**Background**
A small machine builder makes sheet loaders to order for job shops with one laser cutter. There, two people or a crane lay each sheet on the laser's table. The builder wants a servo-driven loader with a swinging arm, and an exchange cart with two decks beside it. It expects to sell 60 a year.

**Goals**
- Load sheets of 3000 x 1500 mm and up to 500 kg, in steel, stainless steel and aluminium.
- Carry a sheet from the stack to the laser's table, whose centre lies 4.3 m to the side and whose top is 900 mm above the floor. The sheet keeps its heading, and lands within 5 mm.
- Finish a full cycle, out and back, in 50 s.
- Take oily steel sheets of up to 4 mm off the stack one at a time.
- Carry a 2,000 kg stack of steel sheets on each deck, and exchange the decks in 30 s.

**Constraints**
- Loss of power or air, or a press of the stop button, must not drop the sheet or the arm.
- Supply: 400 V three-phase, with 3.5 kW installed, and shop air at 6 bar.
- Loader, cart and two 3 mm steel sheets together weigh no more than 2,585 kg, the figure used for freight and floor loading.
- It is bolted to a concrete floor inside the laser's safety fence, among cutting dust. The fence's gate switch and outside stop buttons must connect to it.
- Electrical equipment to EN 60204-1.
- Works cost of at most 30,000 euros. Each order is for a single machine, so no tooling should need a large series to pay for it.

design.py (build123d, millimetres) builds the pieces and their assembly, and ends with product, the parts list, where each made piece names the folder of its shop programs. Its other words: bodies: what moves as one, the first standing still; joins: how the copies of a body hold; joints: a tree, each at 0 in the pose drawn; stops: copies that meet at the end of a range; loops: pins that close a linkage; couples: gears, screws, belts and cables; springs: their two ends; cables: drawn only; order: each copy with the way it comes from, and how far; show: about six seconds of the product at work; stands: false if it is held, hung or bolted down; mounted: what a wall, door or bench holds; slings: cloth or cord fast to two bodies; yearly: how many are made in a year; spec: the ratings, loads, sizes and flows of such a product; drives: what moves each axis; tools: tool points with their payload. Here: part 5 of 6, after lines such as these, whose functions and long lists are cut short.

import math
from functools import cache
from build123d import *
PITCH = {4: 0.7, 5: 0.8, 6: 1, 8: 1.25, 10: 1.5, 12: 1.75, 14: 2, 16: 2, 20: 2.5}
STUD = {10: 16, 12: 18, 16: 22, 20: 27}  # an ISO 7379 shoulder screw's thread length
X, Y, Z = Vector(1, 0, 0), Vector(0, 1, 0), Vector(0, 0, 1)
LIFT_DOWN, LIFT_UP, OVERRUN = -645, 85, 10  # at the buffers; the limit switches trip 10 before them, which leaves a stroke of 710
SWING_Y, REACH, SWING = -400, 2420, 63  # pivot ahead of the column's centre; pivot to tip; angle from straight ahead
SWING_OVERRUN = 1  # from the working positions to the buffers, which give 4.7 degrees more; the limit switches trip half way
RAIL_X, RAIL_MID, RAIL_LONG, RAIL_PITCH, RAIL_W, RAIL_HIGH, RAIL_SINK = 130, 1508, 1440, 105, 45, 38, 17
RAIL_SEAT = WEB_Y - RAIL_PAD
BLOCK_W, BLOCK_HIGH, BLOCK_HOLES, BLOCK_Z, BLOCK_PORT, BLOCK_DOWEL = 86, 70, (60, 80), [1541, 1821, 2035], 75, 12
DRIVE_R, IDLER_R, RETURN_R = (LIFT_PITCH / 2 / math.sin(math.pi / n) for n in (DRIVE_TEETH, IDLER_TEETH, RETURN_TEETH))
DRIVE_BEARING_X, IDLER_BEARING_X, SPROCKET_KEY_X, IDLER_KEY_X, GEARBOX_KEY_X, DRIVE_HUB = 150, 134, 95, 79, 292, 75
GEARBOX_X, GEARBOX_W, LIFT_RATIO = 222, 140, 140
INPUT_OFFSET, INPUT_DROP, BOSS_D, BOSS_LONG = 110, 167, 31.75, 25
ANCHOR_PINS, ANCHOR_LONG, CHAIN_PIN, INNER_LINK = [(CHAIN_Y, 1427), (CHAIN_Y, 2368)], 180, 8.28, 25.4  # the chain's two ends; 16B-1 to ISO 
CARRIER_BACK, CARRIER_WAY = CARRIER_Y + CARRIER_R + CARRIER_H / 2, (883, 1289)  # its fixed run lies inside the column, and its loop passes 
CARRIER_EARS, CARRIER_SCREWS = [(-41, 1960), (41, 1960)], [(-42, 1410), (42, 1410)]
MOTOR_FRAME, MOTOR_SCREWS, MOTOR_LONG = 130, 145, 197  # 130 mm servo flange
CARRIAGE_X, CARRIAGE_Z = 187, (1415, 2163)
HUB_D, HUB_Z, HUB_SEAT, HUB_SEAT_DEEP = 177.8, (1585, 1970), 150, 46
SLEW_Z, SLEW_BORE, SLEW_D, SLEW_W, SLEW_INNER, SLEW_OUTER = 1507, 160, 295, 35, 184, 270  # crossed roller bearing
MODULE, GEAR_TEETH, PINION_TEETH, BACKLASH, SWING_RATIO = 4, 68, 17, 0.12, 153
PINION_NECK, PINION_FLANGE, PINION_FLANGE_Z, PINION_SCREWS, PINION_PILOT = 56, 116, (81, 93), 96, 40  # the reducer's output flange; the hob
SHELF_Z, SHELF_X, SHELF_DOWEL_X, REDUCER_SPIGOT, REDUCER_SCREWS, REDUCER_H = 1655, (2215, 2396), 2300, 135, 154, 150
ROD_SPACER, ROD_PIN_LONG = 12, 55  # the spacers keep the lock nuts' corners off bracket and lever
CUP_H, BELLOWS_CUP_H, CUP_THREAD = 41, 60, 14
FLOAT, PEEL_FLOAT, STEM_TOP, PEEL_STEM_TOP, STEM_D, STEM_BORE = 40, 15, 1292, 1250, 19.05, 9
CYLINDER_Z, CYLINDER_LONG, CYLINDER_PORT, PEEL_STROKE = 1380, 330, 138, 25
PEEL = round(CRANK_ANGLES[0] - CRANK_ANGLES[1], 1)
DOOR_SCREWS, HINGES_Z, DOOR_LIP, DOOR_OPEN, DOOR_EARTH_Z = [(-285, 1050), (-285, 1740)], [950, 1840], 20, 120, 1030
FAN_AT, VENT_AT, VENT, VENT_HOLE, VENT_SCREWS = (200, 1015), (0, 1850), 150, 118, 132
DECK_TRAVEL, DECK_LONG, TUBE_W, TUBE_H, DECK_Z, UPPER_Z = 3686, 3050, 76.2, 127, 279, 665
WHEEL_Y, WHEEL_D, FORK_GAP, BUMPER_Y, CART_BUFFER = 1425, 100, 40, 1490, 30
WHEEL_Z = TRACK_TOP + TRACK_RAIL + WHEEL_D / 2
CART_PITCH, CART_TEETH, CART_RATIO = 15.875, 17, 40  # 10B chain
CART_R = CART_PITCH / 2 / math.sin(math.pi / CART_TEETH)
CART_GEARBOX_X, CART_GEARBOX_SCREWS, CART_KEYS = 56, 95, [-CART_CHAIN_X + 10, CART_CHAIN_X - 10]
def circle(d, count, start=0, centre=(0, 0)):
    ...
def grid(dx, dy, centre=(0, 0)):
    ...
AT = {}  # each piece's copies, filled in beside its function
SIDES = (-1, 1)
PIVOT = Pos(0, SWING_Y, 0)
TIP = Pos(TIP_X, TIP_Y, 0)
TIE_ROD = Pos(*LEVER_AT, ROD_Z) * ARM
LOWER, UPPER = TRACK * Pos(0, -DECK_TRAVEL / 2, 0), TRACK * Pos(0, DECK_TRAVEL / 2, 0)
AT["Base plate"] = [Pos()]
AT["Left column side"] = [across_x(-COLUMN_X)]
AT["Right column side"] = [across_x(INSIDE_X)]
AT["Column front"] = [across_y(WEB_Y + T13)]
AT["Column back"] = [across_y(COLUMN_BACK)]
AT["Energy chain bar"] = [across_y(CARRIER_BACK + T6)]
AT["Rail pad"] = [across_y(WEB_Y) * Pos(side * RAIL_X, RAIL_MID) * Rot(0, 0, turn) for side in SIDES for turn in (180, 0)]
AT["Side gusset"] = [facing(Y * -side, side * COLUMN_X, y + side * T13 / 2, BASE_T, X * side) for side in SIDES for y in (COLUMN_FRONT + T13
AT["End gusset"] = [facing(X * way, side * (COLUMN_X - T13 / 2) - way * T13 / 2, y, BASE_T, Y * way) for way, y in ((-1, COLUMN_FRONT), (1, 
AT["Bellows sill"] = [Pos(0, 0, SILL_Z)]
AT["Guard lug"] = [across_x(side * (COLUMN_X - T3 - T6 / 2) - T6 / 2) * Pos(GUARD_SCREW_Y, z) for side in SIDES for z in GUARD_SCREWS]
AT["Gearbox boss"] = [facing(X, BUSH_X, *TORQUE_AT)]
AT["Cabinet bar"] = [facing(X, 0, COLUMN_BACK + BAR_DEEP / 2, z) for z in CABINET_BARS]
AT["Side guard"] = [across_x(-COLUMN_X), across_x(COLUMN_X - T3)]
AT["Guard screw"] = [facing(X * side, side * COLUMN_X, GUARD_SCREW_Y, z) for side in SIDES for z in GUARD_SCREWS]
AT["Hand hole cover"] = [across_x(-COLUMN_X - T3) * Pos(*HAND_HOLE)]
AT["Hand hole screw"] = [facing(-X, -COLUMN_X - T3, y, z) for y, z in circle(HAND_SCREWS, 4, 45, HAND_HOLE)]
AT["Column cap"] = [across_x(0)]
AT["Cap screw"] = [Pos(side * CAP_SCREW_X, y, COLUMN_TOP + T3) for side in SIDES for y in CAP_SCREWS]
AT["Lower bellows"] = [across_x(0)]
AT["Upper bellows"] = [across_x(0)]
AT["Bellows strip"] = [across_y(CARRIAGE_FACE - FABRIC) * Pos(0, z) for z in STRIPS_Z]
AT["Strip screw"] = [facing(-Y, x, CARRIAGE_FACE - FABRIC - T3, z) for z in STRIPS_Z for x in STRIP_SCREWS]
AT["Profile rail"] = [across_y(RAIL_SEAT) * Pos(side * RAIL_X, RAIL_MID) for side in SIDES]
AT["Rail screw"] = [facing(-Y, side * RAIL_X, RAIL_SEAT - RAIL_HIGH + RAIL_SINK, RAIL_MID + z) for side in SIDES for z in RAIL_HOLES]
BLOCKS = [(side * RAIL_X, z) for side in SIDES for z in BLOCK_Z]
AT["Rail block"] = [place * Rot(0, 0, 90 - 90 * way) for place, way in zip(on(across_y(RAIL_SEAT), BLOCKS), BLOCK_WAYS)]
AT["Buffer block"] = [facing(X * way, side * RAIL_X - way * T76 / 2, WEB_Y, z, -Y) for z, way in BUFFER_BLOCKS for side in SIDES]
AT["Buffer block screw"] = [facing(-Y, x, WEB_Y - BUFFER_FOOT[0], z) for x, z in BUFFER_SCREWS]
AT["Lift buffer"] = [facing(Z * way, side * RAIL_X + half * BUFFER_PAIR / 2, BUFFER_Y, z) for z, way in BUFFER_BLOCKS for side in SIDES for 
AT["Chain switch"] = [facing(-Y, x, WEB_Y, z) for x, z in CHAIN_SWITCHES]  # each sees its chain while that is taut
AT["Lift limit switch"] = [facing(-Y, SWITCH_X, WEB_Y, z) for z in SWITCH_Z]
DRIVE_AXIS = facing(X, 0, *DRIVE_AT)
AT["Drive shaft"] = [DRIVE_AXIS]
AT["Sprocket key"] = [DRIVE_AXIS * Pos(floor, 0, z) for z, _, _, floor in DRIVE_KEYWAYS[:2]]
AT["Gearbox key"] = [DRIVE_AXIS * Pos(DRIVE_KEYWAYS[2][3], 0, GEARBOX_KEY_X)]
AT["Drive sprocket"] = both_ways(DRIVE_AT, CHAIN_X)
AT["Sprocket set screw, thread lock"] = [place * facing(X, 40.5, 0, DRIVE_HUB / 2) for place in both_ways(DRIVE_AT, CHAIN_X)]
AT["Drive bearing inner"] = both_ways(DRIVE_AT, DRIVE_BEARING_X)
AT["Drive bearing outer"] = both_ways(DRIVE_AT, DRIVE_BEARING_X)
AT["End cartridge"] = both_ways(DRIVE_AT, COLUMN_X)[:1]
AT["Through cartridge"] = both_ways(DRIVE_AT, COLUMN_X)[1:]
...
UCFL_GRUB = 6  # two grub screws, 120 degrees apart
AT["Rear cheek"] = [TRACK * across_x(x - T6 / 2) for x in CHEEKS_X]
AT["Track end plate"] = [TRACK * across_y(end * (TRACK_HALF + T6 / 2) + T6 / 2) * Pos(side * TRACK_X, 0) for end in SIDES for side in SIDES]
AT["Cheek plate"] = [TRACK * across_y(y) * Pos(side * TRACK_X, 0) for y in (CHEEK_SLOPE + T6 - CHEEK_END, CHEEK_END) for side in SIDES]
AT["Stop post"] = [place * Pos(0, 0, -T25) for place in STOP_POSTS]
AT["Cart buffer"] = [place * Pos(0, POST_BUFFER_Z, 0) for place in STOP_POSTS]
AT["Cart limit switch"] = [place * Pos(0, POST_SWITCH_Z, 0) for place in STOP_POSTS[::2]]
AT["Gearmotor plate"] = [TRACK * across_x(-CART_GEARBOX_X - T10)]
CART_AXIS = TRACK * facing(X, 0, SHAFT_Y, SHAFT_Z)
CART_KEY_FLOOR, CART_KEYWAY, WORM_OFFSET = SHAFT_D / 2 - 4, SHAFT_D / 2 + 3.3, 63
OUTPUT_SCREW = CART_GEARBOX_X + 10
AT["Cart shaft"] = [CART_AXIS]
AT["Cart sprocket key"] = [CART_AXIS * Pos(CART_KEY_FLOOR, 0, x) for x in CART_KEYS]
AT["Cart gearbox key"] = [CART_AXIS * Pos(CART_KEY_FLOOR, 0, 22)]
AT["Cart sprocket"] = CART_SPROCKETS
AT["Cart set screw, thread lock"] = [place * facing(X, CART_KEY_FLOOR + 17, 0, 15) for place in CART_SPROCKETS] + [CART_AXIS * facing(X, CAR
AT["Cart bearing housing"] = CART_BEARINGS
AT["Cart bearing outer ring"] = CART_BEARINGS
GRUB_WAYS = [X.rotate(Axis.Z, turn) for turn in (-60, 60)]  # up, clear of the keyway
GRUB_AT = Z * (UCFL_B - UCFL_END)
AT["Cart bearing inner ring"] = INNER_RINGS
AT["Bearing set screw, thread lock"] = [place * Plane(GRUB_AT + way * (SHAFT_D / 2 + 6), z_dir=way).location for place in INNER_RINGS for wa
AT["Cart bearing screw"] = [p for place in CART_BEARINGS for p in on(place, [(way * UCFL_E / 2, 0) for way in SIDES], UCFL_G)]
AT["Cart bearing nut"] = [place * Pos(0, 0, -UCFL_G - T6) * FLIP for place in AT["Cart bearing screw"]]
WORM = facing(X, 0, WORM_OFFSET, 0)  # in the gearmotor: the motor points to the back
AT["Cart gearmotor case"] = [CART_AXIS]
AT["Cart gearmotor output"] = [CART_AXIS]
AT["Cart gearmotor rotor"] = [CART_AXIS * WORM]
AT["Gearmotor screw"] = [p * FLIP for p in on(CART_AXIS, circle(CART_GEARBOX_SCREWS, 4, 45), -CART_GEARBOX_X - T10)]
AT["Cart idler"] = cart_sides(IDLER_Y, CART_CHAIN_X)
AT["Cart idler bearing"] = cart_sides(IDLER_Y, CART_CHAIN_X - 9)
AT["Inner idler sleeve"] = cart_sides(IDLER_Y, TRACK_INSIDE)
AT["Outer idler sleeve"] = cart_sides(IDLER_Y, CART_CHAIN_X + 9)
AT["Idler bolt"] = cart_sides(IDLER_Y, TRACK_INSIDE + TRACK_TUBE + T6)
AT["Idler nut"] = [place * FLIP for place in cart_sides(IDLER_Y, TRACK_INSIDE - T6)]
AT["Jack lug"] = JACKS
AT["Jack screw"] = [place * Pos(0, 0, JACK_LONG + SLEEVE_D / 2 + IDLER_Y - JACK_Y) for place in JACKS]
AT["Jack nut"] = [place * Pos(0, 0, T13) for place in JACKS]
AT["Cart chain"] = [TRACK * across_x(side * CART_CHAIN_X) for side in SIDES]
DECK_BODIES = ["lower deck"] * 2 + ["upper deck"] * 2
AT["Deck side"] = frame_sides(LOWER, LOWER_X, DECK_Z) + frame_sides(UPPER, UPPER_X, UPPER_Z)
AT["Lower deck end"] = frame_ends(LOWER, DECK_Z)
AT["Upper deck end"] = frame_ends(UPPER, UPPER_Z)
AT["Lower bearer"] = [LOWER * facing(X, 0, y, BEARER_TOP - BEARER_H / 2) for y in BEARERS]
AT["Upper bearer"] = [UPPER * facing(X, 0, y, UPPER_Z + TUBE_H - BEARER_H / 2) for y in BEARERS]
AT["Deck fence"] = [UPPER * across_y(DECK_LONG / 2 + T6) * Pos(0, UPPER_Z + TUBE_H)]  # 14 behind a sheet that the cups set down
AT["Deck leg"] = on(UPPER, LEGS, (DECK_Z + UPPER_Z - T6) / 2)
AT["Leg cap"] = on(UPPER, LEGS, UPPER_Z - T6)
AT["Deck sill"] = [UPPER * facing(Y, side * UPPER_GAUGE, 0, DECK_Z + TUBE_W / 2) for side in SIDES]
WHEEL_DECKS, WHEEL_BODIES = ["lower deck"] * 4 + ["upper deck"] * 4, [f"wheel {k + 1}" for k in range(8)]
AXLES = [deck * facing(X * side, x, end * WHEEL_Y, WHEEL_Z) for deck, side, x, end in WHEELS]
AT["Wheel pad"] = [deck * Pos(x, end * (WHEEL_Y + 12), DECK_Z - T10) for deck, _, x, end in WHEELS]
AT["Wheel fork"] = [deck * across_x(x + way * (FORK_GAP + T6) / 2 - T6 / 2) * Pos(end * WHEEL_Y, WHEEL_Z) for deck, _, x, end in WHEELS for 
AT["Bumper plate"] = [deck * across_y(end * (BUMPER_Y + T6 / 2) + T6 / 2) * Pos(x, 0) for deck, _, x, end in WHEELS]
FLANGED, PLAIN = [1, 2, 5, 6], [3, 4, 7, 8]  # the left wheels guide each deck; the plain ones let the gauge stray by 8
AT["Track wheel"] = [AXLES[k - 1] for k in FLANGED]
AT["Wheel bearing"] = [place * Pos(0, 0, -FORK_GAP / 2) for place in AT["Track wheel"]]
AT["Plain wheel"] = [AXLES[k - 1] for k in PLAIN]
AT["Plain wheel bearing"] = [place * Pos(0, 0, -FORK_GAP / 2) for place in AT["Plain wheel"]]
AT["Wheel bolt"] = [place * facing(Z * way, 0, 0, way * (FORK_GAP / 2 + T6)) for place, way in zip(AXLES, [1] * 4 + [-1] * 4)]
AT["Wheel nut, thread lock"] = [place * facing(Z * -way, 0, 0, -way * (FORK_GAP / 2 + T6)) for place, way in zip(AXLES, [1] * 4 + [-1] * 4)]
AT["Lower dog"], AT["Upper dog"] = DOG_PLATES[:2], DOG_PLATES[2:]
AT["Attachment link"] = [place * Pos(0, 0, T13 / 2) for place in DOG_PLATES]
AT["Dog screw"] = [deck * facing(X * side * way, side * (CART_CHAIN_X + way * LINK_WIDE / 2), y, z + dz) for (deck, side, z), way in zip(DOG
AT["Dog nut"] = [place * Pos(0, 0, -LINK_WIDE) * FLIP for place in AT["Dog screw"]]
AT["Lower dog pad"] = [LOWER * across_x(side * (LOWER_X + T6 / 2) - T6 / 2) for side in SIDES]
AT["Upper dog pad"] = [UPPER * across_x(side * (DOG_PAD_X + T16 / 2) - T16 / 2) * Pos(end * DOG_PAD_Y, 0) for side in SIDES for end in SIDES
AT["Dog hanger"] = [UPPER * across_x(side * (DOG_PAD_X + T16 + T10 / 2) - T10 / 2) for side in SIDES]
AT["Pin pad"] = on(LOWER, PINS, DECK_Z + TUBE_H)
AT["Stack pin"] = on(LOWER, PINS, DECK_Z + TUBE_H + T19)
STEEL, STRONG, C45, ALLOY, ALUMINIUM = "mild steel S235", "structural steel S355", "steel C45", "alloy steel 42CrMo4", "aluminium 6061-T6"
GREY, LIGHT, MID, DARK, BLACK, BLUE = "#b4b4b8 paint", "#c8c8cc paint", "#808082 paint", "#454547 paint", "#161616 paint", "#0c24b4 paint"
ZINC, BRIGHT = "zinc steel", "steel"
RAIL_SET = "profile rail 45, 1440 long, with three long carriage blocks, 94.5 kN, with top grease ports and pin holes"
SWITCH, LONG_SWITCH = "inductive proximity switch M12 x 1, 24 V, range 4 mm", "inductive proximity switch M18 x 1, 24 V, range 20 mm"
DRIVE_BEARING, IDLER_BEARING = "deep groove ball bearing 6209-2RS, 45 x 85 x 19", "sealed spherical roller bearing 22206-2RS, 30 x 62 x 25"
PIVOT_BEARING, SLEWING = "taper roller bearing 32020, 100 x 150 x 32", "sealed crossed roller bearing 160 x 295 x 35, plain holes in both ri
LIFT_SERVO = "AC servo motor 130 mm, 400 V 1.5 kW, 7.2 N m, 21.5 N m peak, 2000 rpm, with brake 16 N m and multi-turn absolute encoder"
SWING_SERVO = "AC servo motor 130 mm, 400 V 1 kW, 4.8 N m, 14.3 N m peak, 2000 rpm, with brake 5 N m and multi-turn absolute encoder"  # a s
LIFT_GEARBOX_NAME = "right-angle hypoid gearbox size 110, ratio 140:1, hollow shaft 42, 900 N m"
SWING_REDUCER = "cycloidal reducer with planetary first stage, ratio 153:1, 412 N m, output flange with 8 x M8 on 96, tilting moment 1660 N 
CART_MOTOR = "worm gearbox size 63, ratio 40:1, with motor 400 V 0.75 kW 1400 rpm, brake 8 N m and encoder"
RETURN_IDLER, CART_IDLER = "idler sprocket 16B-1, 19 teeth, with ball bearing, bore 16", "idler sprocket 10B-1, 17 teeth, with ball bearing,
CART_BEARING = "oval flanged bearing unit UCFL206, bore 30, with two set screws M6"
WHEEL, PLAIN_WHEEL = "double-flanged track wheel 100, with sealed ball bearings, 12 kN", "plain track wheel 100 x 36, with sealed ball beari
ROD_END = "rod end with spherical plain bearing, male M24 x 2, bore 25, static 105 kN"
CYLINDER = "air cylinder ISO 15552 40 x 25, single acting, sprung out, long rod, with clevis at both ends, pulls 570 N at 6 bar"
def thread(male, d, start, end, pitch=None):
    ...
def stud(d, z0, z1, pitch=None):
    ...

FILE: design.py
def tapped(d, points, z0, z1, pitch=None):
    return [t for x, y in points for t in thread(False, d, (x, y, z0), (x, y, z1), pitch)]


def made(folder, material, finish, threads=None):
    return {"folder": folder, "material": material, "finish": finish} | ({"threads": threads} if threads else {})


def bought(name, material, finish, grams, threads=None, **more):
    return {"bought": name, "material": material, "finish": finish, "grams": grams} | ({"threads": threads} if threads else {}) | more


def standard(name):
    return {"bought": name}


def names(*pieces):
    """All copies of a piece, or those whose numbers follow it: names("Rail screw", ("Rod end", 2))."""
    return [f"{p[0]}-{k}" for p in ((p, *range(1, len(AT[p]) + 1)) if isinstance(p, str) else p for p in pieces) for k in p[1:]]


PANEL_THREAD = stud(22, 0, -14, 1.5)
PIECES = {
    "Base plate": made("base_plate", STEEL, GREY),
    "Left column side": made("left_column_side", STEEL, GREY),
    "Right column side": made("right_column_side", STEEL, GREY),
    "Column front": made("column_front", STEEL, GREY),
    "Column back": made("column_back", STEEL, GREY),
    "Energy chain bar": made("energy_chain_bar", STEEL, GREY),
    "Rail pad": made("rail_pad", STEEL, GREY),
    "Side gusset": made("side_gusset", STEEL, GREY),
    "End gusset": made("end_gusset", STEEL, GREY),
    "Bellows sill": made("bellows_sill", STEEL, GREY),
    "Guard lug": made("guard_lug", STEEL, GREY),
    "Gearbox boss": made("gearbox_boss", STEEL, GREY),
    "Cabinet bar": made("cabinet_bar", STEEL, DARK),
    "Side guard": made("side_guard", STEEL, GREY),
    "Guard screw": standard("ISO7380 M5x8"),
    "Hand hole cover": made("hand_hole_cover", STEEL, MID),
    "Hand hole screw": standard("ISO7380 M5x10"),
    "Column cap": made("column_cap", STEEL, GREY),
    "Cap screw": standard("ISO7380 M5x10"),
    "Lower bellows": bought("pleated way cover of coated fabric, 374 x 980", "fabric", "black fabric", 600, flexible=True),
    "Upper bellows": bought("pleated way cover of coated fabric, 374 x 1250", "fabric", "black fabric", 700, flexible=True),
    "Bellows strip": made("bellows_strip", STEEL, BLACK),
    "Strip screw": standard("ISO7380 M5x12"),
    "Profile rail": bought(RAIL_SET, "bearing steel", "ground steel", 15000),
    "Rail screw": standard("ISO4762 M12x35"),
    "Rail block": bought(RAIL_SET, "bearing steel", "ground steel", 3600, tapped(12, grid(*BLOCK_HOLES), BLOCK_HIGH, BLOCK_HIGH - 17)),
    "Buffer block": made("buffer_block", STRONG, GREY),
    "Buffer block screw": standard("ISO4762 M12x45"),
    "Lift buffer": bought("polyurethane buffer 30 x 30, M8 stud, 10 kN", "polyurethane rubber", "black rubber", 45, stud(8, 0, -12)),
    "Lift limit switch": bought(SWITCH, "brass", "nickel", 30, stud(12, 0, -25, 1)),
    "Chain switch": bought(LONG_SWITCH, "brass", "nickel", 55, stud(18, 0, -25, 1)),
    "Drive shaft": made("drive_shaft", ALLOY, BRIGHT),
    "Sprocket key": bought("parallel key DIN 6885 A 14 x 9 x 70", "steel C45", BRIGHT, 66),
    "Gearbox key": bought("parallel key DIN 6885 A 12 x 8 x 110", "steel C45", BRIGHT, 81),
    "Drive sprocket": bought("sprocket 16B-1, 15 teeth, hardened, bore 50, keyway 14 in line with the teeth", "steel C45", BRIGHT, 2900, thread(False, 8, (44, 0, DRIVE_HUB / 2), (28.8, 0, DRIVE_HUB / 2))),
    "Sprocket set screw, thread lock": standard("ISO4026 M8x12"),
    "Drive bearing inner": bought(DRIVE_BEARING, "bearing steel", "ground steel", 220),
    "Drive bearing outer": bought(DRIVE_BEARING, "bearing steel", "ground steel", 200),
    "End cartridge": made("end_cartridge", C45, ZINC),
    "Through cartridge": made("through_cartridge", C45, ZINC),
    "Grease nipple": bought("grease nipple DIN 71412 A, M10 x 1", "steel", ZINC, 6, stud(10, 0, -6, 1)),
    "Drive cartridge screw": standard("ISO4762 M8x20"),
    "Idler shaft": made("idler_shaft", ALLOY, BRIGHT),
    "Idler key": bought("parallel key DIN 6885 A 12 x 8 x 36", "steel C45", BRIGHT, 25),
    "Idler sprocket": bought("sprocket 16B-1, 13 teeth, hardened, bore 42 H7, keyway 12 in line with the teeth", "steel C45", BRIGHT, 1300),
    "Idler bearing inner": bought(IDLER_BEARING, "bearing steel", "ground steel", 195),
    "Idler bearing outer": bought(IDLER_BEARING, "bearing steel", "ground steel", 145),
    "Idler cartridge": made("idler_cartridge", C45, ZINC),
    "Idler cartridge screw": standard("ISO4762 M6x20"),
    "Lift gearbox case": bought(LIFT_GEARBOX_NAME, "aluminium", DARK, 17000, tapped(10, GEARBOX_HOLES, 0, 20) + [t for x, y in circle(MOTOR_SCREWS, 4, 45) for t in thread(False, 8, (y - INPUT_OFFSET, -INPUT_DROP, x + GEARBOX_W / 2), (y - INPUT_OFFSET, 15 - INPUT_DROP, x + GEARBOX_W / 2))]),
    "Lift gearbox output": bought(LIFT_GEARBOX_NAME, "steel", BRIGHT, 7000),
    "Lift gearbox input": bought(LIFT_GEARBOX_NAME, "steel", BRIGHT, 2000),
    "Torque arm": made("torque_arm", STEEL, DARK),
    "Gearbox screw": standard("ISO4762 M10x25"),
    "Torque bush": bought("rubber bush on a steel sleeve 16 x 36 x 20, 6 kN", "rubber NR", "black rubber", 55),
    "Torque screw, thread lock": standard("ISO4762 M16x45"),
    "Shaft washer": made("shaft_washer", STEEL, ZINC),
    "Shaft screw, thread lock": standard("ISO4762 M12x30"),
    "Lift servo stator": bought(LIFT_SERVO, "aluminium", MID, 7000),
    "Lift servo rotor": bought(LIFT_SERVO, "steel", BRIGHT, 2600),
    "Lift servo screw": standard("ISO4762 M8x25"),
    "Take-up strap": made("take_up_strap", STEEL, GREY),
    "Take-up lug": made("take_up_lug", STEEL, GREY),
    "Take-up axle": made("take_up_axle", STEEL, GREY),
    "Return sprocket": bought(RETURN_IDLER, "steel C45", BRIGHT, 2000),
    "Return bearing": bought(RETURN_IDLER, "bearing steel", "ground steel", 80),
    "Return screw, thread lock": standard("ISO4762 M16x40"),
    "Take-up washer": standard("ISO7089 M12"),
    "Take-up screw": standard("ISO4762 M12x35"),
    "Draw screw, thread lock": standard("ISO4762 M8x65"),
    "Lift chain": bought("roller chain 16B-1, straight plates, 60 kN, 135 pitches, and a press-fit connecting link at each end", "steel", "grey steel", 9400),
    "Energy chain": bought("energy chain 22 x 66, links that open, radius 100, 1.05 m, with end brackets", "PA6-GF30", "black plastic", 600, [t for x, z in CARRIER_SCREWS for t in thread(False, 5, (CARRIER_BACK, z, x), (CARRIER_BACK - 12, z, x))]),
    "Energy chain screw": standard("ISO7380 M5x16"),
    "Energy chain ear": bought("side bracket for the moving end of an energy chain 22 x 66", "PA6-GF30", "black plastic", 20),
    "Energy chain ear screw": standard("ISO4762 M5x45"),
    "Carriage plate": made("carriage_plate", STEEL, GREY),
    "Block screw": standard("ISO4762 M12x35"),
    "Block dowel": standard("ISO2338 10x32"),
    "Lower bracket": made("lower_bracket", STEEL, GREY),
    "Upper bracket": made("upper_bracket", STEEL, GREY),
    "Carriage rib": made("carriage_rib", STEEL, GREY),
    "Lower gusset": made("lower_gusset", STEEL, GREY),
    "Upper gusset": made("upper_gusset", STEEL, GREY),
    "Stop lug": made("stop_lug", STEEL, GREY),
    "Anchor post": made("anchor_post", STRONG, GREY),
    "Anchor yoke": made("anchor_yoke", STRONG, GREY),
    "Anchor bolt": bought("chain anchor bolt M16 for roller chain 16B-1, 60 kN", "alloy steel 42CrMo4", "blackened steel", 380, stud(16, -25, -ANCHOR_LONG)),
    "Anchor nut": standard("ISO4032 M16"),
    "Anchor lock nut": standard("ISO4035 M16"),
    "Return bar": made("return_bar", STRONG, GREY),
    "Return ear": made("return_ear", STRONG, GREY),
    "Return bar screw": standard("ISO4762 M10x35"),
    "Swing stop": made("swing_stop", STEEL, GREY),
    "Swing buffer": bought("polyurethane buffer 80 x 40, M12 stud, 80 kN and 450 J at 12 mm", "polyurethane rubber", "#8c8c90 plastic", 380, stud(12, 0, -18)),
    "Cover band": made("cover_band", STEEL, GREY),
    "Cover lid": made("cover_lid", STEEL, GREY),
    "Cover screw": standard("ISO7380 M6x12"),
    "Pivot shaft": made("pivot_shaft", ALLOY, BRIGHT),
    "Pivot spacer": made("pivot_spacer", C45, BRIGHT),
    "Pivot sleeve": made("pivot_sleeve", STEEL, BRIGHT),
    "Pivot cap": made("pivot_cap", STEEL, ZINC),
    "Pivot screw": standard("ISO4762 M12x35"),
    "Pivot bearing cup": bought(PIVOT_BEARING, "bearing steel", "ground steel", 620),
    "Pivot bearing cone": bought(PIVOT_BEARING, "bearing steel", "ground steel", 1290),
    "Pivot seal": bought("shaft seal 115 x 150 x 12, NBR", "rubber NBR", "black rubber", 90),
    "Arm hub": made("arm_hub", STRONG, BLUE),
    "Hub lug": made("hub_lug", STRONG, BLUE),
    "Root plate": made("root_plate", STRONG, BLUE),
    "Striker": made("striker", STRONG, BLUE),
    "Arm side": made("arm_side", STRONG, BLUE),
    "Arm bottom": made("arm_bottom", STRONG, BLUE),
    "Arm top": made("arm_top", STRONG, BLUE),
    "Diaphragm": made("diaphragm", STEEL, BLUE),
    "Bulkhead": made("bulkhead", STEEL, BLUE),
    "Housing side": made("housing_side", STEEL, BLUE),
    "Housing floor": made("housing_floor", STEEL, BLUE),
    "Housing sill": made("housing_sill", STEEL, BLUE),
    "Ledge": made("ledge", STEEL, BLUE),
    "Housing cover": made("housing_cover", STEEL, BLUE),
    "Housing front screw": standard("ISO7380 M6x12"),
    "Housing top screw": standard("ISO7380 M5x10"),
    "Bearing ring": made("bearing_ring", STRONG, BLUE),
    "Ring screw": standard("ISO4762 M12x40"),
    "Slewing bearing outer": bought(SLEWING, "bearing steel", "ground steel", 6300),
    "Slewing bearing inner": bought(SLEWING, "bearing steel", "ground steel", 5000),
    "Slewing screw": standard("ISO4762 M10x40"),
    "Swing gear": made("swing_gear", ALLOY, "blackened steel"),
    "Gear screw": standard("ISO4762 M10x120"),
    "Flag screw, thread lock": standard("ISO4762 M6x10"),

    "Swing pinion": made("swing_pinion", ALLOY, "blackened steel"),
    "Pinion screw, thread lock": standard("ISO4762 M8x25"),
    "Drive shelf": made("drive_shelf", STEEL, ZINC),
    "Shelf washer": standard("ISO7089 M12"),
    "Shelf screw": standard("ISO4762 M12x45"),
    "Shelf dowel": standard("ISO2338 12x40"),
    "Shelf jack screw, thread lock": standard("ISO4026 M8x20"),
    "Swing limit switch": bought(SWITCH, "brass", "nickel", 30, stud(12, 0, -25, 1)),
    "Swing reducer case": bought(SWING_REDUCER, "cast iron", DARK, 8000, tapped(8, circle(MOTOR_SCREWS, 4, 45), REDUCER_H, REDUCER_H - 15)),
    "Swing reducer output": bought(SWING_REDUCER, "steel", BRIGHT, 5500, tapped(8, circle(PINION_SCREWS, 8), PINION_FACE, PINION_FACE + 16)),
    "Swing reducer input": bought(SWING_REDUCER, "steel", BRIGHT, 800),
    "Reducer screw": standard("ISO4762 M10x30"),
    "Swing servo stator": bought(SWING_SERVO, "aluminium", MID, 7000),
    "Swing servo rotor": bought(SWING_SERVO, "steel", BRIGHT, 2600),
    "Swing servo screw": standard("ISO4762 M8x25"),
    "Ejector": bought("compact vacuum ejector 24 V, 350 l/min, with filter, check valve, bleed valve, silencer and vacuum switch", "aluminium", "anodised aluminium", 600),
    "Valve terminal": bought("valve terminal 24 V with air distributor, multi-pin plug and the separator's 3/2 solenoid valve", "aluminium", "black plastic", 700),
    "Valve screw": standard("ISO4762 M5x16"),
    "Tie rod": made("tie_rod", STRONG, BLACK),
    "Rod shank": made("rod_shank", STRONG, BLACK),
    "Rod end": bought(ROD_END, "steel", ZINC, 500, stud(24, 41, 94, 2)),
    "Rod end ball": bought(ROD_END, "bearing steel", "ground steel", 80),
    "Rod lock nut": standard("ISO4035 M24x2"),
    "Rod spacer": made("rod_spacer", ALLOY, "blackened steel"),
    "Rod pin": bought("shoulder screw ISO 7379 25 x 55, M20", "steel", "blackened steel", 410, stud(20, -ROD_PIN_LONG, -ROD_PIN_LONG - STUD[20])),
    "Rod pin washer": standard("ISO7089 M20"),
    "Rod pin nut, thread lock": standard("ISO4032 M20"),
    "Pedestal disc": made("pedestal_disc", STRONG, BLUE),
    "Pedestal neck": made("pedestal_neck", STEEL, BLUE),
    "Pedestal rib": made("pedestal_rib", STEEL, BLUE),
    "Pedestal plate": made("pedestal_plate", STEEL, BLUE),
    "Pedestal lever": made("pedestal_lever", STEEL, BLUE),
    "Lever rib": made("lever_rib", STEEL, BLUE),
    "Pedestal screw": standard("ISO4762 M10x35"),
    "Left beam": made("left_beam", STEEL, GREY),
    "Right beam": made("right_beam", STEEL, GREY),
    "Beam cap": made("beam_cap", STEEL, GREY),
    "Beam lug": made("beam_lug", STEEL, LIGHT),
    "Ear pad": made("ear_pad", STEEL, GREY),
    "Cylinder ear": made("cylinder_ear", STEEL, GREY),
    "Cross bar": made("cross_bar", STEEL, MID),
    "Clamp post": made("clamp_post", STEEL, LIGHT),
    "Clamp strap": made("clamp_strap", STEEL, ZINC),
    "Clamp screw": standard("ISO4762 M6x20"),
    "Switch bracket": made("switch_bracket", STEEL, MID),
    "Contact switch": bought(SWITCH, "brass", "nickel", 30, stud(12, 0, -25, 1)),
    "Stem holder": made("stem_holder", ALUMINIUM, "anodised aluminium"),
    "Holder knob": bought("knurled thumb screw M8 x 16, plastic head 24", "steel", "black plastic", 14, stud(8, 0, -16)),
    "Stem bush": bought("flanged sintered bronze bush 16 x 20 x 38", "bronze", "bronze", 38),
    "Cup stem": made("cup_stem", C45, "chrome"),
    "Peel stem": made("peel_stem", C45, "chrome"),
    "Cup spring": made("cup_spring", "stainless steel 304", "stainless steel"),
    "Peel spring": made("peel_spring", "stainless steel 304", "stainless steel"),
    "Stem nut": standard("ISO4035 M16x1.5"),
    "Stem lock nut": standard("ISO4035 M16x1.5"),
    "Suction cup": bought("vacuum suction cup 150 mm, flat, nitrile on an aluminium disc, ball swivel, M16 x 1.5 female, 1060 N at 0.6 bar", "nitrile rubber", "black rubber", 420, tapped(16, [(0, 0)], CUP_H, CUP_H - 16, 1.5)),
    "Bellows suction cup": bought("vacuum suction cup 150 mm, 1.5 bellows, nitrile on an aluminium disc, M16 x 1.5 female, 1060 N at 0.6 bar", "nitrile rubber", "black rubber", 480, tapped(16, [(0, 0)], BELLOWS_CUP_H, BELLOWS_CUP_H - 16, 1.5)),
    "Cup valve": bought("shut-off valve, elbow, M10 x 1 to 8 mm push-in", "brass", "black plastic", 40, stud(10, 0, -8, 1)),
    "Flow valve": bought("self-closing vacuum flow valve M10 x 1, 8 mm push-in, open to blow-off", "brass", "nickel", 16, stud(10, 0, -6, 1)),
    "Beam fitting": bought("push-in fitting M10 x 1, 8 mm", "brass", "nickel", 12, stud(10, 0, -6, 1)),
    "Peel bar": made("peel_bar", STEEL, MID),
    "Tube plug": bought("ribbed end plug for square tube 38.1 x 3", "LDPE", "black plastic", 9),
    "Peel hanger": made("peel_hanger", STEEL, MID),
    "Peel boss": made("peel_boss", STEEL, MID),
    "Peel crank": made("peel_crank", STEEL, GREY),
    "Crank bridge": made("crank_bridge", STEEL, GREY),
    "Peel pivot": bought("shoulder screw ISO 7379 16 x 80, M12", "steel", "blackened steel", 175, stud(12, -80, -98)),
    "Peel pivot nut": standard("ISO7040 M12"),
    "Peel cylinder": bought(CYLINDER, "aluminium", "anodised aluminium", 650),
    "Peel piston": bought(CYLINDER, "steel", "chrome", 420),
    "Cylinder pin": bought("shoulder screw ISO 7379 12 x 25, M10", "steel", "blackened steel", 45, stud(10, -25, -41)),
    "Cylinder pin nut": standard("ISO7040 M10"),
    "Sheet": bought("steel sheet 3000 x 1500 x 3", "steel", "#56565a paint", 107400, prop=True),
    "Cabinet shell": made("cabinet_shell", STEEL, GREY),
    "Cabinet roof": made("cabinet_roof", STEEL, GREY),
    "Cabinet floor": made("cabinet_floor", STEEL, GREY),
    "Door sill": made("door_sill", STEEL, GREY),
    "Door seal": bought("self-adhesive foam seal 8 x 4.5, EPDM, 3.4 m", "foam", "black rubber", 20),
    "Cable duct": made("cable_duct", STEEL, GREY),
    "Cabinet door": made("cabinet_door", STEEL, GREY),
    "Door screw": standard("ISO7380 M5x12"),
    "Hinge pin half": bought("weld-on lift-off hinge 14 x 60 with a stop at 120 degrees, half with the pin", "mild steel S235", GREY, 70),
    "Hinge socket half": bought("weld-on lift-off hinge 14 x 60 with a stop at 120 degrees, half with the socket", "mild steel S235", GREY, 35),
    "Mounting panel": made("mounting_panel", STEEL, ZINC),
    "Clinch nut": standard("CLINCH M5"),
    "Panel spacer": bought("spacer sleeve 10.5 x 20 x 15", "steel", ZINC, 27),
    "Cabinet screw": standard("ISO4762 M10x40"),
    "Servo drive": bought("servo drive 400 V 1.5 kW, 5 A, 15 A peak, with safe torque off and brake output", "aluminium", "black plastic", 2000),
    "Cart inverter": bought("frequency inverter 400 V 0.75 kW, 2.5 A, with safe torque off", "aluminium", "grey plastic", 1100),
    "Mains filter": bought("three-phase mains filter 400 V 16 A", "steel", ZINC, 900),
    "Braking resistor": bought("braking resistor 80 ohm 200 W, 2 kW for 10 s, aluminium case, with thermal switch", "aluminium", "anodised aluminium", 800),
    "Unit screw, thread lock": standard("ISO7380 M5x10"),
    "DIN rail": bought("top-hat rail EN 60715, 35 x 7.5, 400 long", "steel", ZINC, 140),
    "DIN rail screw": standard("ISO7380 M5x8"),
    "PLC": bought("PLC 24 V with motion bus, Ethernet, 24 inputs and 16 outputs", "PC", "grey plastic", 550),
    "Safety relay": bought("safety relay 24 V, two channels, with expansion: eight safety contacts of 6 A and a feedback loop", "PC", "yellow plastic", 250),
    "Power supply": bought("power supply 400 V to 24 V 10 A 240 W", "aluminium", "anodised aluminium", 900),
    "Brake relays": bought("relay module 24 V, three brake outputs, force-guided contacts", "PC", "green plastic", 150),
    "Circuit breaker": bought("circuit breaker, three poles, 400 V C16", "PC", "white plastic", 350),
    "Contactor": bought("contactor 400 V 18 A, coil 24 V", "PC", "grey plastic", 480),
    "Terminal strip": bought("terminal blocks 4 mm2, 20 ways, with earth terminals, a 5 A fuse for the safety relay and brakes and a 2 A fuse for each other 24 V branch", "PA6", "grey plastic", 250),
    "Filter fan": bought("filter fan 150 mm, 24 V 5 W", "ABS", "grey plastic", 500, tapped(5, grid(VENT_SCREWS, VENT_SCREWS), 0, 10)),
    "Outlet filter": bought("outlet filter 150 mm", "ABS", "grey plastic", 150, tapped(5, grid(VENT_SCREWS, VENT_SCREWS), 0, 10)),
    "Touch screen": bought("touch screen 10 inch, 24 V, Ethernet", "ABS", "black plastic", 1100, tapped(5, grid(*SCREEN_SCREWS), 0, 10)),
    "Fan screw": standard("ISO7380 M5x10"),
    "Door unit screw": standard("ISO7380 M5x10"),
    "Emergency stop": bought("emergency stop button 22 mm, two opening contacts", "PC", "red plastic", 90, PANEL_THREAD),
    "Main switch": bought("main switch, three poles, 400 V 25 A, lockable", "PC", "red plastic", 180, PANEL_THREAD),
    "Signal tower": bought("signal tower 24 V, three lamps and buzzer", "PC", "light grey plastic", 400, PANEL_THREAD),
    "Cable gland": bought("cable gland M22, nickel-plated brass", "brass", "nickel", 50, PANEL_THREAD),
    "Mains connector": bought("panel connector 400 V 16 A, three phases and earth, keyed", "PA6", "black plastic", 120, PANEL_THREAD),
    "Gate connector": bought("panel connector 24 V, 12 poles, keyed, for the fence's gate switch, remote stop buttons and the laser", "brass", "nickel", 90, PANEL_THREAD),
    "Air unit": bought("air filter and regulator G1/2, 7 bar, with coupling, lockable shut-off valve, gauge, drain and pressure switch", "aluminium", "grey plastic", 1300),
    "Air unit screw, thread lock": standard("ISO7380 M5x10"),
    "Panel nut": bought("panel nut M22 x 1.5", "brass", "nickel", 12, tapped(22, [(0, 0)], 0, 6, 1.5)),
    "Cabinet cable clamp": bought("split cable entry plate with 9 grommets and strain relief", "PA6", "black plastic", 105),
    "Motor cable clamp": bought("split cable entry plate with 2 grommets and strain relief", "PA6", "black plastic", 42),
    "Trunk cable clamp": bought("split cable entry plate with 4 grommets and strain relief", "PA6", "black plastic", 55),
    "Hose clamp": bought("split cable entry plate with 1 grommet and strain relief", "PA6", "black plastic", 15),
    "Cable clamp screw": standard("ISO7380 M5x16"),
    "Earth stud": bought("weld stud M6 x 14 with collar, for earthing", "mild steel S235", "copper", 4, stud(6, 2, 14)),
    "Earth lug": bought("ring lug M6 for 2.5 mm2, tinned", "copper", "tin", 2),
    "Earth lock washer": bought("serrated lock washer DIN 6798 A 6.4", "spring steel", ZINC, 0.35),
    "Earth nut": standard("ISO4032 M6"),
    "Track tube": made("track_tube", STEEL, GREY),
    "Track tie": made("track_tie", STEEL, GREY),
    "Track foot": made("track_foot", STEEL, GREY),
    "Track rail": made("track_rail", STEEL, BRIGHT),
    "Front cheek": made("front_cheek", STEEL, GREY),
    "Rear cheek": made("rear_cheek", STEEL, GREY),
    "Track end plate": made("track_end_plate", STEEL, GREY),
    "Cheek plate": made("cheek_plate", STEEL, GREY),
    "Stop post": made("stop_post", STRONG, GREY),
    "Cart buffer": bought("rubber buffer 40 x 30, M8 stud", "rubber", "black rubber", 70, stud(8, 0, -12)),
    "Cart limit switch": bought(LONG_SWITCH, "brass", "nickel", 55, stud(18, 0, -25, 1)),
    "Gearmotor plate": made("gearmotor_plate", STEEL, GREY),
    "Cart shaft": bought("keyed shafting 30, C45, keyway DIN 6885 8 x 4 along its length, 1820 long", "steel C45", BRIGHT, 9650),
    "Cart sprocket key": bought("parallel key DIN 6885 A 8 x 7 x 28", "steel C45", BRIGHT, 12),
    "Cart gearbox key": bought("parallel key DIN 6885 A 8 x 7 x 110", "steel C45", BRIGHT, 47),
    "Cart sprocket": bought("sprocket 10B-1, 17 teeth, bore 30, keyway 8", "steel C45", BRIGHT, 600, thread(False, 8, (30, 0, 15), (CART_KEYWAY, 0, 15))),
    "Cart set screw, thread lock": standard("ISO4026 M8x10"),
    "Cart bearing housing": bought(CART_BEARING, "cast iron", DARK, 620),
    "Cart bearing outer ring": bought(CART_BEARING, "bearing steel 100Cr6 with rubber seals", "ground steel", 170),
    "Cart bearing inner ring": bought(CART_BEARING, "bearing steel 100Cr6", "ground steel", 140, [t for way in GRUB_WAYS for t in thread(False, UCFL_GRUB, GRUB_AT + way * UCFL_RIM / 2, GRUB_AT + way * UCFL_BORE / 2)]),
    "Bearing set screw, thread lock": standard("ISO4026 M6x6"),
    "Cart bearing screw": standard("ISO4762 M14x35"),
    "Cart bearing nut": standard("ISO4032 M14"),
    "Cart gearmotor case": bought(CART_MOTOR, "aluminium", BLACK, 14000, tapped(8, circle(CART_GEARBOX_SCREWS, 4, 45), -CART_GEARBOX_X, 16 - CART_GEARBOX_X)),
    "Cart gearmotor output": bought(CART_MOTOR, "bronze", BRIGHT, 2000, thread(False, 8, (30, 0, OUTPUT_SCREW), (CART_KEYWAY, 0, OUTPUT_SCREW))),
    "Cart gearmotor rotor": bought(CART_MOTOR, "steel", BRIGHT, 3500),
    "Gearmotor screw": standard("ISO4762 M8x20"),
    "Cart idler": bought(CART_IDLER, "steel C45", BRIGHT, 400),
    "Cart idler bearing": bought(CART_IDLER, "bearing steel", "ground steel", 80),
    "Inner idler sleeve": made("inner_idler_sleeve", STEEL, ZINC),
    "Outer idler sleeve": made("outer_idler_sleeve", STEEL, ZINC),
    "Idler bolt": standard("ISO4762 M16x160"),
    "Idler nut": standard("ISO4032 M16"),
    "Jack lug": made("jack_lug", STEEL, GREY),
    "Jack screw": standard("ISO4017 M10x70"),
    "Jack nut": standard("ISO4035 M10"),
    "Cart chain": bought("roller chain 10B-1, straight plates, 22 kN, 926 pitches in two lengths", "steel", "blackened steel", 14000),
    "Deck side": made("deck_side", STEEL, GREY),
    "Lower deck end": made("lower_deck_end", STEEL, GREY),
    "Upper deck end": made("upper_deck_end", STEEL, GREY),
    "Lower bearer": made("lower_bearer", STEEL, DARK),
    "Upper bearer": made("upper_bearer", STEEL, GREY),
    "Deck fence": made("deck_fence", STEEL, LIGHT),
    "Deck leg": made("deck_leg", STEEL, GREY),
    "Leg cap": made("leg_cap", STEEL, GREY),
    "Deck sill": made("deck_sill", STEEL, GREY),
    "Wheel pad": made("wheel_pad", STEEL, GREY),
    "Wheel fork": made("wheel_fork", STEEL, GREY),
    "Bumper plate": made("bumper_plate", STEEL, GREY),
    "Track wheel": bought(WHEEL, "steel C45", BRIGHT, 1900),
    "Wheel bearing": bought(WHEEL, "bearing steel", "ground steel", 200),
    "Plain wheel": bought(PLAIN_WHEEL, "steel C45", BRIGHT, 1900),
    "Plain wheel bearing": bought(PLAIN_WHEEL, "bearing steel", "ground steel", 200),
    "Wheel bolt": bought("low-head shoulder screw 20 x 50, M16, head 30 x 6", "steel", "blackened steel", 180, stud(16, -50, -50 - STUD[16])),
    "Wheel nut, thread lock": standard("ISO4032 M16"),
    "Lower dog": made("lower_dog", STRONG, GREY),
    "Upper dog": made("upper_dog", STRONG, GREY),
    "Attachment link": bought("connecting link 10B-1 with M2 attachments", "steel", "blackened steel", 28),
    "Dog screw": standard("ISO4762 M5x25"),
    "Dog nut": standard("ISO7040 M5"),
    "Lower dog pad": made("lower_dog_pad", STEEL, GREY),
    "Upper dog pad": made("upper_dog_pad", STEEL, GREY),
    "Dog hanger": made("dog_hanger", STEEL, GREY),
    "Pin pad": made("pin_pad", STEEL, GREY),
    "Stack pin": made("stack_pin", C45, "blackened steel", stud(12, -3, -18)),
}
BODIES = {
    "ground": names("Base plate"),
    "carriage": names("Rail block", "Energy chain ear", "Energy chain ear screw", "Carriage plate", "Block screw", "Block dowel", "Lower bracket", "Upper bracket", "Carriage rib",
        "Lower gusset", "Upper gusset", "Stop lug", "Anchor post", "Anchor yoke", "Anchor bolt", "Anchor nut", "Anchor lock nut", "Return bar", "Return ear", "Return bar screw",
        "Swing stop", "Swing buffer", "Cover band", "Cover lid", "Cover screw", "Pivot shaft", "Pivot spacer", "Pivot sleeve", "Pivot cap", "Pivot screw", "Pivot bearing cone"),
    "lift shaft": names("Drive shaft", "Sprocket key", "Gearbox key", "Drive sprocket", "Sprocket set screw, thread lock", "Drive bearing inner", "Lift gearbox output", "Shaft washer", "Shaft screw, thread lock"),
    "lift rotor": names("Lift gearbox input", "Lift servo rotor"),
    "arm": names("Pivot bearing cup", "Pivot seal", "Arm hub", "Hub lug", "Root plate", "Striker", "Arm side", "Arm bottom", "Arm top", "Diaphragm", "Bulkhead", "Housing side",
        "Housing floor", "Housing sill", "Ledge", "Housing cover", "Housing front screw", "Housing top screw", "Bearing ring", "Ring screw", "Slewing bearing outer",
        "Slewing screw", "Drive shelf", "Shelf washer", "Shelf screw", "Swing reducer case", "Reducer screw", "Swing servo stator", "Swing servo screw", "Ejector",
        "Valve terminal", "Valve screw", "Shelf dowel", "Shelf jack screw, thread lock", "Swing limit switch"),
    "frame": names("Slewing bearing inner", "Swing gear", "Gear screw", "Pedestal disc", "Pedestal neck", "Pedestal rib", "Pedestal plate", "Pedestal lever", "Lever rib",
        "Pedestal screw", "Left beam", "Right beam", "Beam cap", "Beam lug", "Ear pad", "Cross bar", "Clamp post", "Clamp strap", "Clamp screw", "Switch bracket",
        "Contact switch", "Stem holder", "Holder knob", "Cup spring", "Flow valve", "Beam fitting", "Flag screw, thread lock"),
    "pinion": names("Swing pinion", "Pinion screw, thread lock", "Swing reducer output"),
    "swing rotor": names("Swing reducer input", "Swing servo rotor"),
    "tie rod": names("Tie rod", "Rod shank", "Rod end", "Rod lock nut"),
    "peel bar": names("Peel spring", "Peel bar", "Peel hanger"),
    "door": names("Cabinet door", "Hinge socket half", "Outlet filter", "Touch screen", "Door unit screw", "Emergency stop", "Main switch"),
    "cart shaft": names("Cart shaft", "Cart sprocket key", "Cart gearbox key", "Cart sprocket", "Cart set screw, thread lock", "Cart bearing inner ring",
        "Bearing set screw, thread lock", "Cart gearmotor output"),
    "cart rotor": names("Cart gearmotor rotor"),
    "lower deck": names("Lower deck end", "Lower bearer", "Lower dog pad", "Lower dog", "Pin pad", "Stack pin"),
    "upper deck": names("Upper deck end", "Upper bearer", "Deck fence", "Deck leg", "Leg cap", "Deck sill", "Upper dog pad", "Upper dog", "Dog hanger"),
}
SHARED = {  # pieces whose copies ride on different bodies
    "Bellows strip": ["ground", "carriage", "carriage", "ground"],
    "Strip screw": ["ground"] * 3 + ["carriage"] * 6 + ["ground"] * 3,
    "Idler shaft": IDLER_BODIES[::2],
    "Grease nipple": ["ground"] + ["carriage"] * len(BLOCKS) + ["arm"] * 2,
    "Idler key": IDLER_BODIES,
    "Idler sprocket": IDLER_BODIES,
    "Idler bearing inner": IDLER_BODIES,
    "Return sprocket": ["left return", "right return"],
    "Rod end ball": ["carriage", "frame"],
    "Rod spacer": ["carriage", "frame"],
    "Rod pin": ["carriage", "frame"],
    "Rod pin washer": ["carriage", "frame"],
    "Rod pin nut, thread lock": ["carriage", "frame"],
    "Cylinder ear": EAR_BODIES,
    "Stem bush": ["frame"] * len(CUPS) + ["peel bar"] * len(PEEL_CUPS),
    "Cup stem": CUP_BODIES[:12],
    "Peel stem": CUP_BODIES[12:],
    "Stem nut": CUP_BODIES,
    "Stem lock nut": CUP_BODIES,
    "Suction cup": CUP_BODIES[:12],
    "Bellows suction cup": CUP_BODIES[12:],
    "Cup valve": CUP_BODIES,
    "Tube plug": ["frame"] * 8 + ["peel bar"] * 2,
    "Peel boss": ["peel bar"] * 2 + ["frame"] * 2,
    "Peel crank": [crank for crank in CRANKS for _ in SIDES],
    "Crank bridge": CRANKS,
    "Peel pivot": CRANKS * 2,
    "Peel pivot nut": CRANKS * 2,
    "Peel cylinder": PIN_BODIES[:2],
    "Peel piston": PIN_BODIES[2:],
    "Cylinder pin": PIN_BODIES,
    "Cylinder pin nut": PIN_BODIES,
    "Sheet": ["frame", "lower deck"],
    "Door screw": DOOR_SCREW_BODIES,
    "Panel nut": ["door"] * 2 + ["ground"] * 8,
    "Trunk cable clamp": ["carriage", "arm"],
    "Cable clamp screw": ["ground"] * 4 + ["carriage"] * 2 + ["arm"] * 2 + ["ground"] * 2,
    "Earth stud": EARTH_BODIES,
    "Earth lug": EARTH_BODIES,
    "Earth lock washer": EARTH_BODIES,
    "Earth nut": EARTH_BODIES,
    "Cart idler": ["left cart idler", "right cart idler"],
    "Deck side": DECK_BODIES,
    "Wheel fork": [deck for deck in WHEEL_DECKS for _ in SIDES],
    "Bumper plate": WHEEL_DECKS,
    "Wheel pad": WHEEL_DECKS,
    "Track wheel": [WHEEL_BODIES[k - 1] for k in FLANGED],
    "Wheel bearing": DECK_BODIES,
    "Plain wheel": [WHEEL_BODIES[k - 1] for k in PLAIN],
    "Plain wheel bearing": DECK_BODIES,
    "Wheel bolt": WHEEL_DECKS,
    "Wheel nut, thread lock": WHEEL_DECKS,
    "Attachment link": DECK_BODIES,
    "Dog screw": WHEEL_DECKS,
    "Dog nut": WHEEL_DECKS,
}
for piece, bodies in SHARED.items():
    for copy, body in zip(names(piece), bodies, strict=True):
        BODIES.setdefault(body, []).append(copy)


def join(how, a, b, which=None):
    """Each copy of a to its copy of b: which lists b's numbers; else they pair off, or all go to the only one."""
    firsts, seconds = names(a), names(b)
    seconds = [f"{b}-{k}" for k in which] if which else seconds * len(firsts) if len(seconds) == 1 else seconds
    return [[p, q, how] for p, q in zip(firsts * len(seconds) if len(firsts) == 1 else firsts, seconds, strict=True)]


def weld(a, *others):
    """MAG fillet and butt welds; each other piece is a name, or (name, its copy for each copy of a)."""
    return [j for b in others for j in (join("weld", a, b) if isinstance(b, str) else join("weld", a, *b))]


def each(count, times):
    return [k + 1 for k in range(count) for _ in range(times)]


SIDE_PLATES = ("Left column side", "Right column side")
CAP_NUTS, SHELL_NUTS, PLATE_NUTS = (1, 2, 3), (4, 5), range(6, 6 + len(PANEL_NUTS))
JOINS = [
    *weld("Base plate", *SIDE_PLATES, "Column front", "Column back", "Side gusset", "End gusset"),
    *weld("Column front", *SIDE_PLATES, "Rail pad", "Bellows sill"), *weld("Column back", *SIDE_PLATES, "Cabinet bar", "Cable duct"), *weld("Energy chain bar", *SIDE_PLATES),
    *weld("Left column side", ("Side gusset", [1, 2]), ("End gusset", [1, 3]), ("Guard lug", [1, 2, 3, 4]), "Bellows sill"),
    *weld("Right column side", ("Side gusset", [3, 4]), ("End gusset", [2, 4]), ("Guard lug", [5, 6, 7, 8]), "Bellows sill", "Gearbox boss"),
    *weld("Take-up lug", "Take-up strap", "Take-up axle"),
    *weld("Carriage plate", "Lower bracket", "Upper bracket", "Carriage rib", "Lower gusset", "Upper gusset", "Stop lug", "Anchor post", "Swing stop"), *weld("Anchor yoke", "Anchor post"), *weld("Return bar", "Return ear"),
    *weld("Lower bracket", "Carriage rib", "Lower gusset"), *weld("Upper bracket", "Carriage rib", "Upper gusset"), *weld("Cover band", "Cover lid"),
    *weld("Hub lug", "Arm hub", "Root plate"), *weld("Arm side", "Root plate", "Arm bottom", "Arm top", "Bulkhead"), *weld("Root plate", "Arm bottom", "Arm top", "Striker"),
    *weld("Striker", "Arm side"), *weld("Bulkhead", "Arm bottom", "Arm top", "Housing floor"), *weld("Tie rod", "Rod shank"),
    *weld("Diaphragm", "Arm bottom", ("Arm side", [1, 1, 1]), ("Arm side", [2, 2, 2])),
    *weld("Housing side", "Bulkhead", "Housing floor", "Housing sill", "Ledge"), *weld("Housing floor", "Housing sill"),
    *weld("Pedestal neck", "Pedestal disc", "Pedestal plate", "Pedestal rib", "Lever rib"), *weld("Pedestal rib", "Pedestal disc", "Pedestal plate"), *weld("Pedestal lever", "Pedestal disc", "Lever rib"),
    *weld("Left beam", ("Beam cap", [1, 2]), ("Beam lug", [1, 2, 3, 4]), ("Peel boss", [3]), ("Ear pad", [1])),
    *weld("Right beam", ("Beam cap", [3, 4]), ("Beam lug", [5, 6, 7, 8]), ("Peel boss", [4]), ("Ear pad", [2])),
    *weld("Ear pad", ("Cylinder ear", [1, 2])), *weld("Clamp post", ("Cross bar", each(4, 4))), *weld("Switch bracket", ("Cross bar", [3])),
    *weld("Peel hanger", "Peel bar", ("Peel boss", [1, 2])), *weld("Peel crank", ("Crank bridge", each(2, 2))), *weld("Crank bridge", ("Cylinder ear", [3, 4])),
    *weld("Cabinet shell", "Cabinet roof", "Cabinet floor", "Door sill"), *weld("Cabinet floor", ("Door sill", [1])), *weld("Cabinet roof", ("Door sill", [2])), *join("glue", "Door seal", "Cabinet shell"),
    *weld("Cabinet shell", "Hinge pin half"), *weld("Cabinet door", "Hinge socket half"),
    *[j for k, piece in enumerate(("Cabinet floor", "Cabinet door", ("End gusset", 4), ("Track tie", 4)), 1) for j in weld(piece, ("Earth stud", [k]))],
    *weld(("Track tube", 1, 3), ("Track tube", [2, 4])),  # the track's two halves are joined on site
    *weld("Track tie", ("Track tube", [1, 1, 2, 2]), ("Track tube", [3, 3, 4, 4])), *weld("Track foot", ("Track tube", [1, 1, 1, 2, 2, 3, 3, 3, 4, 4])),
    *weld("Track rail", ("Track tube", [1, 2, 1, 2, 3, 4, 3, 4])), *weld("Front cheek", ("Track tube", [1, 1, 3, 3])), *weld("Rear cheek", ("Track tube", [2, 2, 4, 4])),
    *weld("Track end plate", ("Track tube", [1, 3, 2, 4])), *weld("Front cheek", ("Cheek plate", each(2, 2))), *weld("Rear cheek", ("Cheek plate", [3, 3, 4, 4])),
    *weld("Stop post", ("Track tube", [1, 3, 2, 4])), *weld("Gearmotor plate", ("Track tie", [4])), *weld("Jack lug", "Front cheek"),
    *weld("Lower deck end", ("Deck side", [1, 1]), ("Deck side", [2, 2])), *weld("Upper deck end", ("Deck side", [3, 3]), ("Deck side", [4, 4])),
    *weld("Lower bearer", ("Deck side", [1] * 5), ("Deck side", [2] * 5)), *weld("Upper bearer", ("Deck side", [3] * 5), ("Deck side", [4] * 5)),
    *weld("Deck fence", ("Upper deck end", [2])),
    *weld("Leg cap", ("Deck side", [3, 3, 4, 4])), *weld("Deck leg", "Leg cap", ("Deck sill", each(2, 2))),
    *weld(("Wheel pad", 1, 2, 3, 4), ("Deck side", each(2, 2))), *weld(("Wheel pad", 5, 6, 7, 8), ("Deck sill", each(2, 2)), "Deck leg"), *weld("Wheel fork", ("Wheel pad", each(8, 2)), ("Bumper plate", each(8, 2))),
    *weld("Lower dog pad", ("Deck side", [1, 2]), "Lower dog"), *weld("Upper dog pad", ("Dog hanger", each(2, 2)), ("Upper dog", each(2, 2))), *weld("Dog hanger", "Deck sill"),
    *weld(("Pin pad", 1, 2, 3, 4), ("Deck side", [1] * 4)), *weld(("Pin pad", 5, 6, 7), ("Lower deck end", [1] * 3)),
    *join("press", "Drive bearing inner", "Drive shaft"), *join("press", "Idler bearing inner", "Idler shaft", each(2, 2)), *join("press", "Idler sprocket", "Idler shaft", each(2, 2)),  # the sprockets go on hot
    *[j for sheet, nuts in (("Column cap", CAP_NUTS), ("Cabinet shell", SHELL_NUTS), ("Mounting panel", PLATE_NUTS)) for j in join("press", ("Clinch nut", *nuts), sheet)],  # the sheet flows into a groove in each shank
    *join("press", "Block dowel", "Carriage plate"), *join("press", "Shelf dowel", "Drive shelf"), *join("press", "Torque bush", "Torque arm"),
    *join("press", "Pivot bearing cup", "Arm hub"), *join("press", "Pivot seal", "Arm hub"),
    *join("press", ("Tube plug", *range(1, 9)), "Cross bar", each(4, 2)), *join("press", ("Tube plug", 9, 10), "Peel bar"),
    *join("press", ("Stem bush", *range(1, 13)), "Stem holder"), *join("press", ("Stem bush", 13, 14, 15), "Peel bar"),
    *[j for unit in ("Circuit breaker", "Contactor", "Terminal strip") for j in join("snap", unit, ("DIN rail", 1))],
    *[j for unit in ("PLC", "Safety relay", "Power supply", "Brake relays") for j in join("snap", unit, ("DIN rail", 2))],
]


def joint(name, kind, base, place, limits=None, axis=None, moves=None, **more):
    """About or along the place's z axis, unless an axis is given; it moves the body of its own name."""
    return {"name": name, "type": kind, "on": base, "moves": moves or name, "at": list(place.position), "axis": list(axis or Plane(place).z_dir)} | ({"range": limits} if limits else {}) | more


DOOR_SCREW_OUT, SWING_RANGE = 3600, [-2 * SWING - SWING_OVERRUN, SWING_OVERRUN]

JOINTS = [
    joint("lift", "slide", "ground", Pos(0, RAIL_SEAT - RAIL_HIGH, sum(CARRIAGE_Z) / 2), [LIFT_DOWN, LIFT_UP], moves="carriage"),
    joint("swing", "hinge", "carriage", PIVOT * Pos(0, 0, sum(HUB_Z) / 2), SWING_RANGE, moves="arm"),
    joint("frame turn", "hinge", "arm", TIP * Pos(0, 0, SLEW_Z + SLEW_W / 2), [-end for end in SWING_RANGE[::-1]], moves="frame"),
    joint("tie rod", "hinge", "carriage", TIE_ROD, SWING_RANGE),  # both its ends are ball joints
    joint("pinion", "hinge", "arm", PINION), joint("swing rotor", "hinge", "arm", REDUCER * REDUCER_MOTOR, axis=Z),
    joint("lift shaft", "hinge", "ground", DRIVE_AXIS), joint("lift rotor", "hinge", "ground", LIFT_GEARBOX * GEARBOX_MOTOR),
    *[joint(body, "hinge", "ground", place) for body, place in zip(SHARED["Idler shaft"], AT["Idler shaft"])],
    *[joint(body, "hinge", "ground", place, axis=X) for piece in ("Return sprocket", "Cart idler") for body, place in zip(SHARED[piece], AT[piece])],
    joint("peel", "hinge", "frame", PEEL_PIVOTS[2], [0, PEEL], -X, moves="left crank"), joint("right crank", "hinge", "frame", PEEL_PIVOTS[3], [0, PEEL], -X),
    joint("peel bar", "hinge", "left crank", PEEL_PIVOTS[0], [0, PEEL], X, after={"peel": PEEL}, holds_by="load"),  # it hangs free, with no stop; the range is what it does in use
    *[joint(body, "hinge", "frame", place, [-5, 0], X) for body, place in zip(PIN_BODIES, CYLINDERS)],
    *[joint(body, "slide", base, place, [-PEEL_STROKE, 0]) for body, base, place in zip(PIN_BODIES[2:], PIN_BODIES, CYLINDERS)],
    *[joint(body, "slide", base, place, [0, FLOAT if base == "frame" else PEEL_FLOAT]) for body, base, place in zip(CUP_BODIES, SHARED["Stem bush"], AT["Stem bush"])],
    joint("lower deck", "slide", "ground", LOWER * Pos(0, 0, WHEEL_Z), [0, DECK_TRAVEL], Y, lifts_off=True),
    joint("upper deck", "slide", "ground", UPPER * Pos(0, 0, WHEEL_Z), [-DECK_TRAVEL, 0], Y, lifts_off=True),
    joint("cart shaft", "hinge", "ground", CART_AXIS), joint("cart rotor", "hinge", "ground", CART_AXIS * WORM),
    *[joint(body, "hinge", deck, place, axis=X) for body, deck, place in zip(WHEEL_BODIES, WHEEL_DECKS, AXLES)],
    *[joint(body, "screw", "ground", place, [0, DOOR_SCREW_OUT], pitch=PITCH[5], comes_out=True) for body, place in zip(DOOR_SCREW_BODIES, AT["Door screw"])],
    joint("door", "hinge", "ground", HINGES[0], [-DOOR_OPEN, 0], after=dict.fromkeys(DOOR_SCREW_BODIES, DOOR_SCREW_OUT), holds_by="hand"),  # open, it also lifts off its pins
]


def couple(follows, drive, a, b, **how):
    return {"follows": follows, "drive": drive, "between": [a, b]} | how


COUPLES = [
    couple("pinion", "frame turn", "Swing pinion-1", "Swing gear-1", ratio=-GEAR_TEETH / PINION_TEETH),
    couple("swing rotor", "pinion", "Swing reducer input-1", "Swing reducer output-1", ratio=SWING_RATIO, unit=True),
    *[couple("lift shaft", "lift", f"Drive sprocket-{k}", f"{end}-{k}", ratio=-math.degrees(1 / DRIVE_R), belt=f"Lift chain-{k}") for end in ("Anchor bolt", "Return ear") for k in (1, 2)],
    couple("lift rotor", "lift shaft", "Lift gearbox input-1", "Lift gearbox output-1", ratio=LIFT_RATIO, unit=True),
    *[couple("front idler", "lift shaft", f"Idler sprocket-{k}", f"Drive sprocket-{k}", belt=f"Lift chain-{k}") for k in (1, 2)],
    *[couple("rear idler", "lift shaft", f"Idler sprocket-{k + 2}", f"Drive sprocket-{k}", belt=f"Lift chain-{k}", crossed=True) for k in (1, 2)],  # it runs on the back of an uncrossed chain
    *[couple(body, "lift shaft", f"Return sprocket-{k}", f"Drive sprocket-{k}", belt=f"Lift chain-{k}") for k, body in enumerate(SHARED["Return sprocket"], 1)],
    *[couple("cart shaft", "lower deck", f"Cart sprocket-{k}", f"Attachment link-{k}", ratio=-math.degrees(1 / CART_R), belt=f"Cart chain-{k}") for k in (1, 2)],
    *[couple("upper deck", "lower deck", f"Attachment link-{k + 2}", f"Attachment link-{k}", ratio=-1, belt=f"Cart chain-{k}", crossed=True) for k in (1, 2)],  # on the other run of an uncrossed chain
    couple("cart rotor", "cart shaft", "Cart gearmotor rotor-1", "Cart gearmotor output-1", ratio=CART_RATIO, unit=True),
    *[couple(body, "cart shaft", f"Cart idler-{k}", f"Cart sprocket-{k}", belt=f"Cart chain-{k}") for k, body in enumerate(SHARED["Cart idler"], 1)],
]
ROLLED = {body: math.degrees(DECK_TRAVEL / (WHEEL_D / 2)) * (-1 if deck == "lower deck" else 1) for body, deck in zip(WHEEL_BODIES, WHEEL_DECKS)}  # the wheels run free
STEMS = names("Cup stem", "Peel stem")
CUP_SEATS = AT["Cup spring"] + AT["Peel spring"]
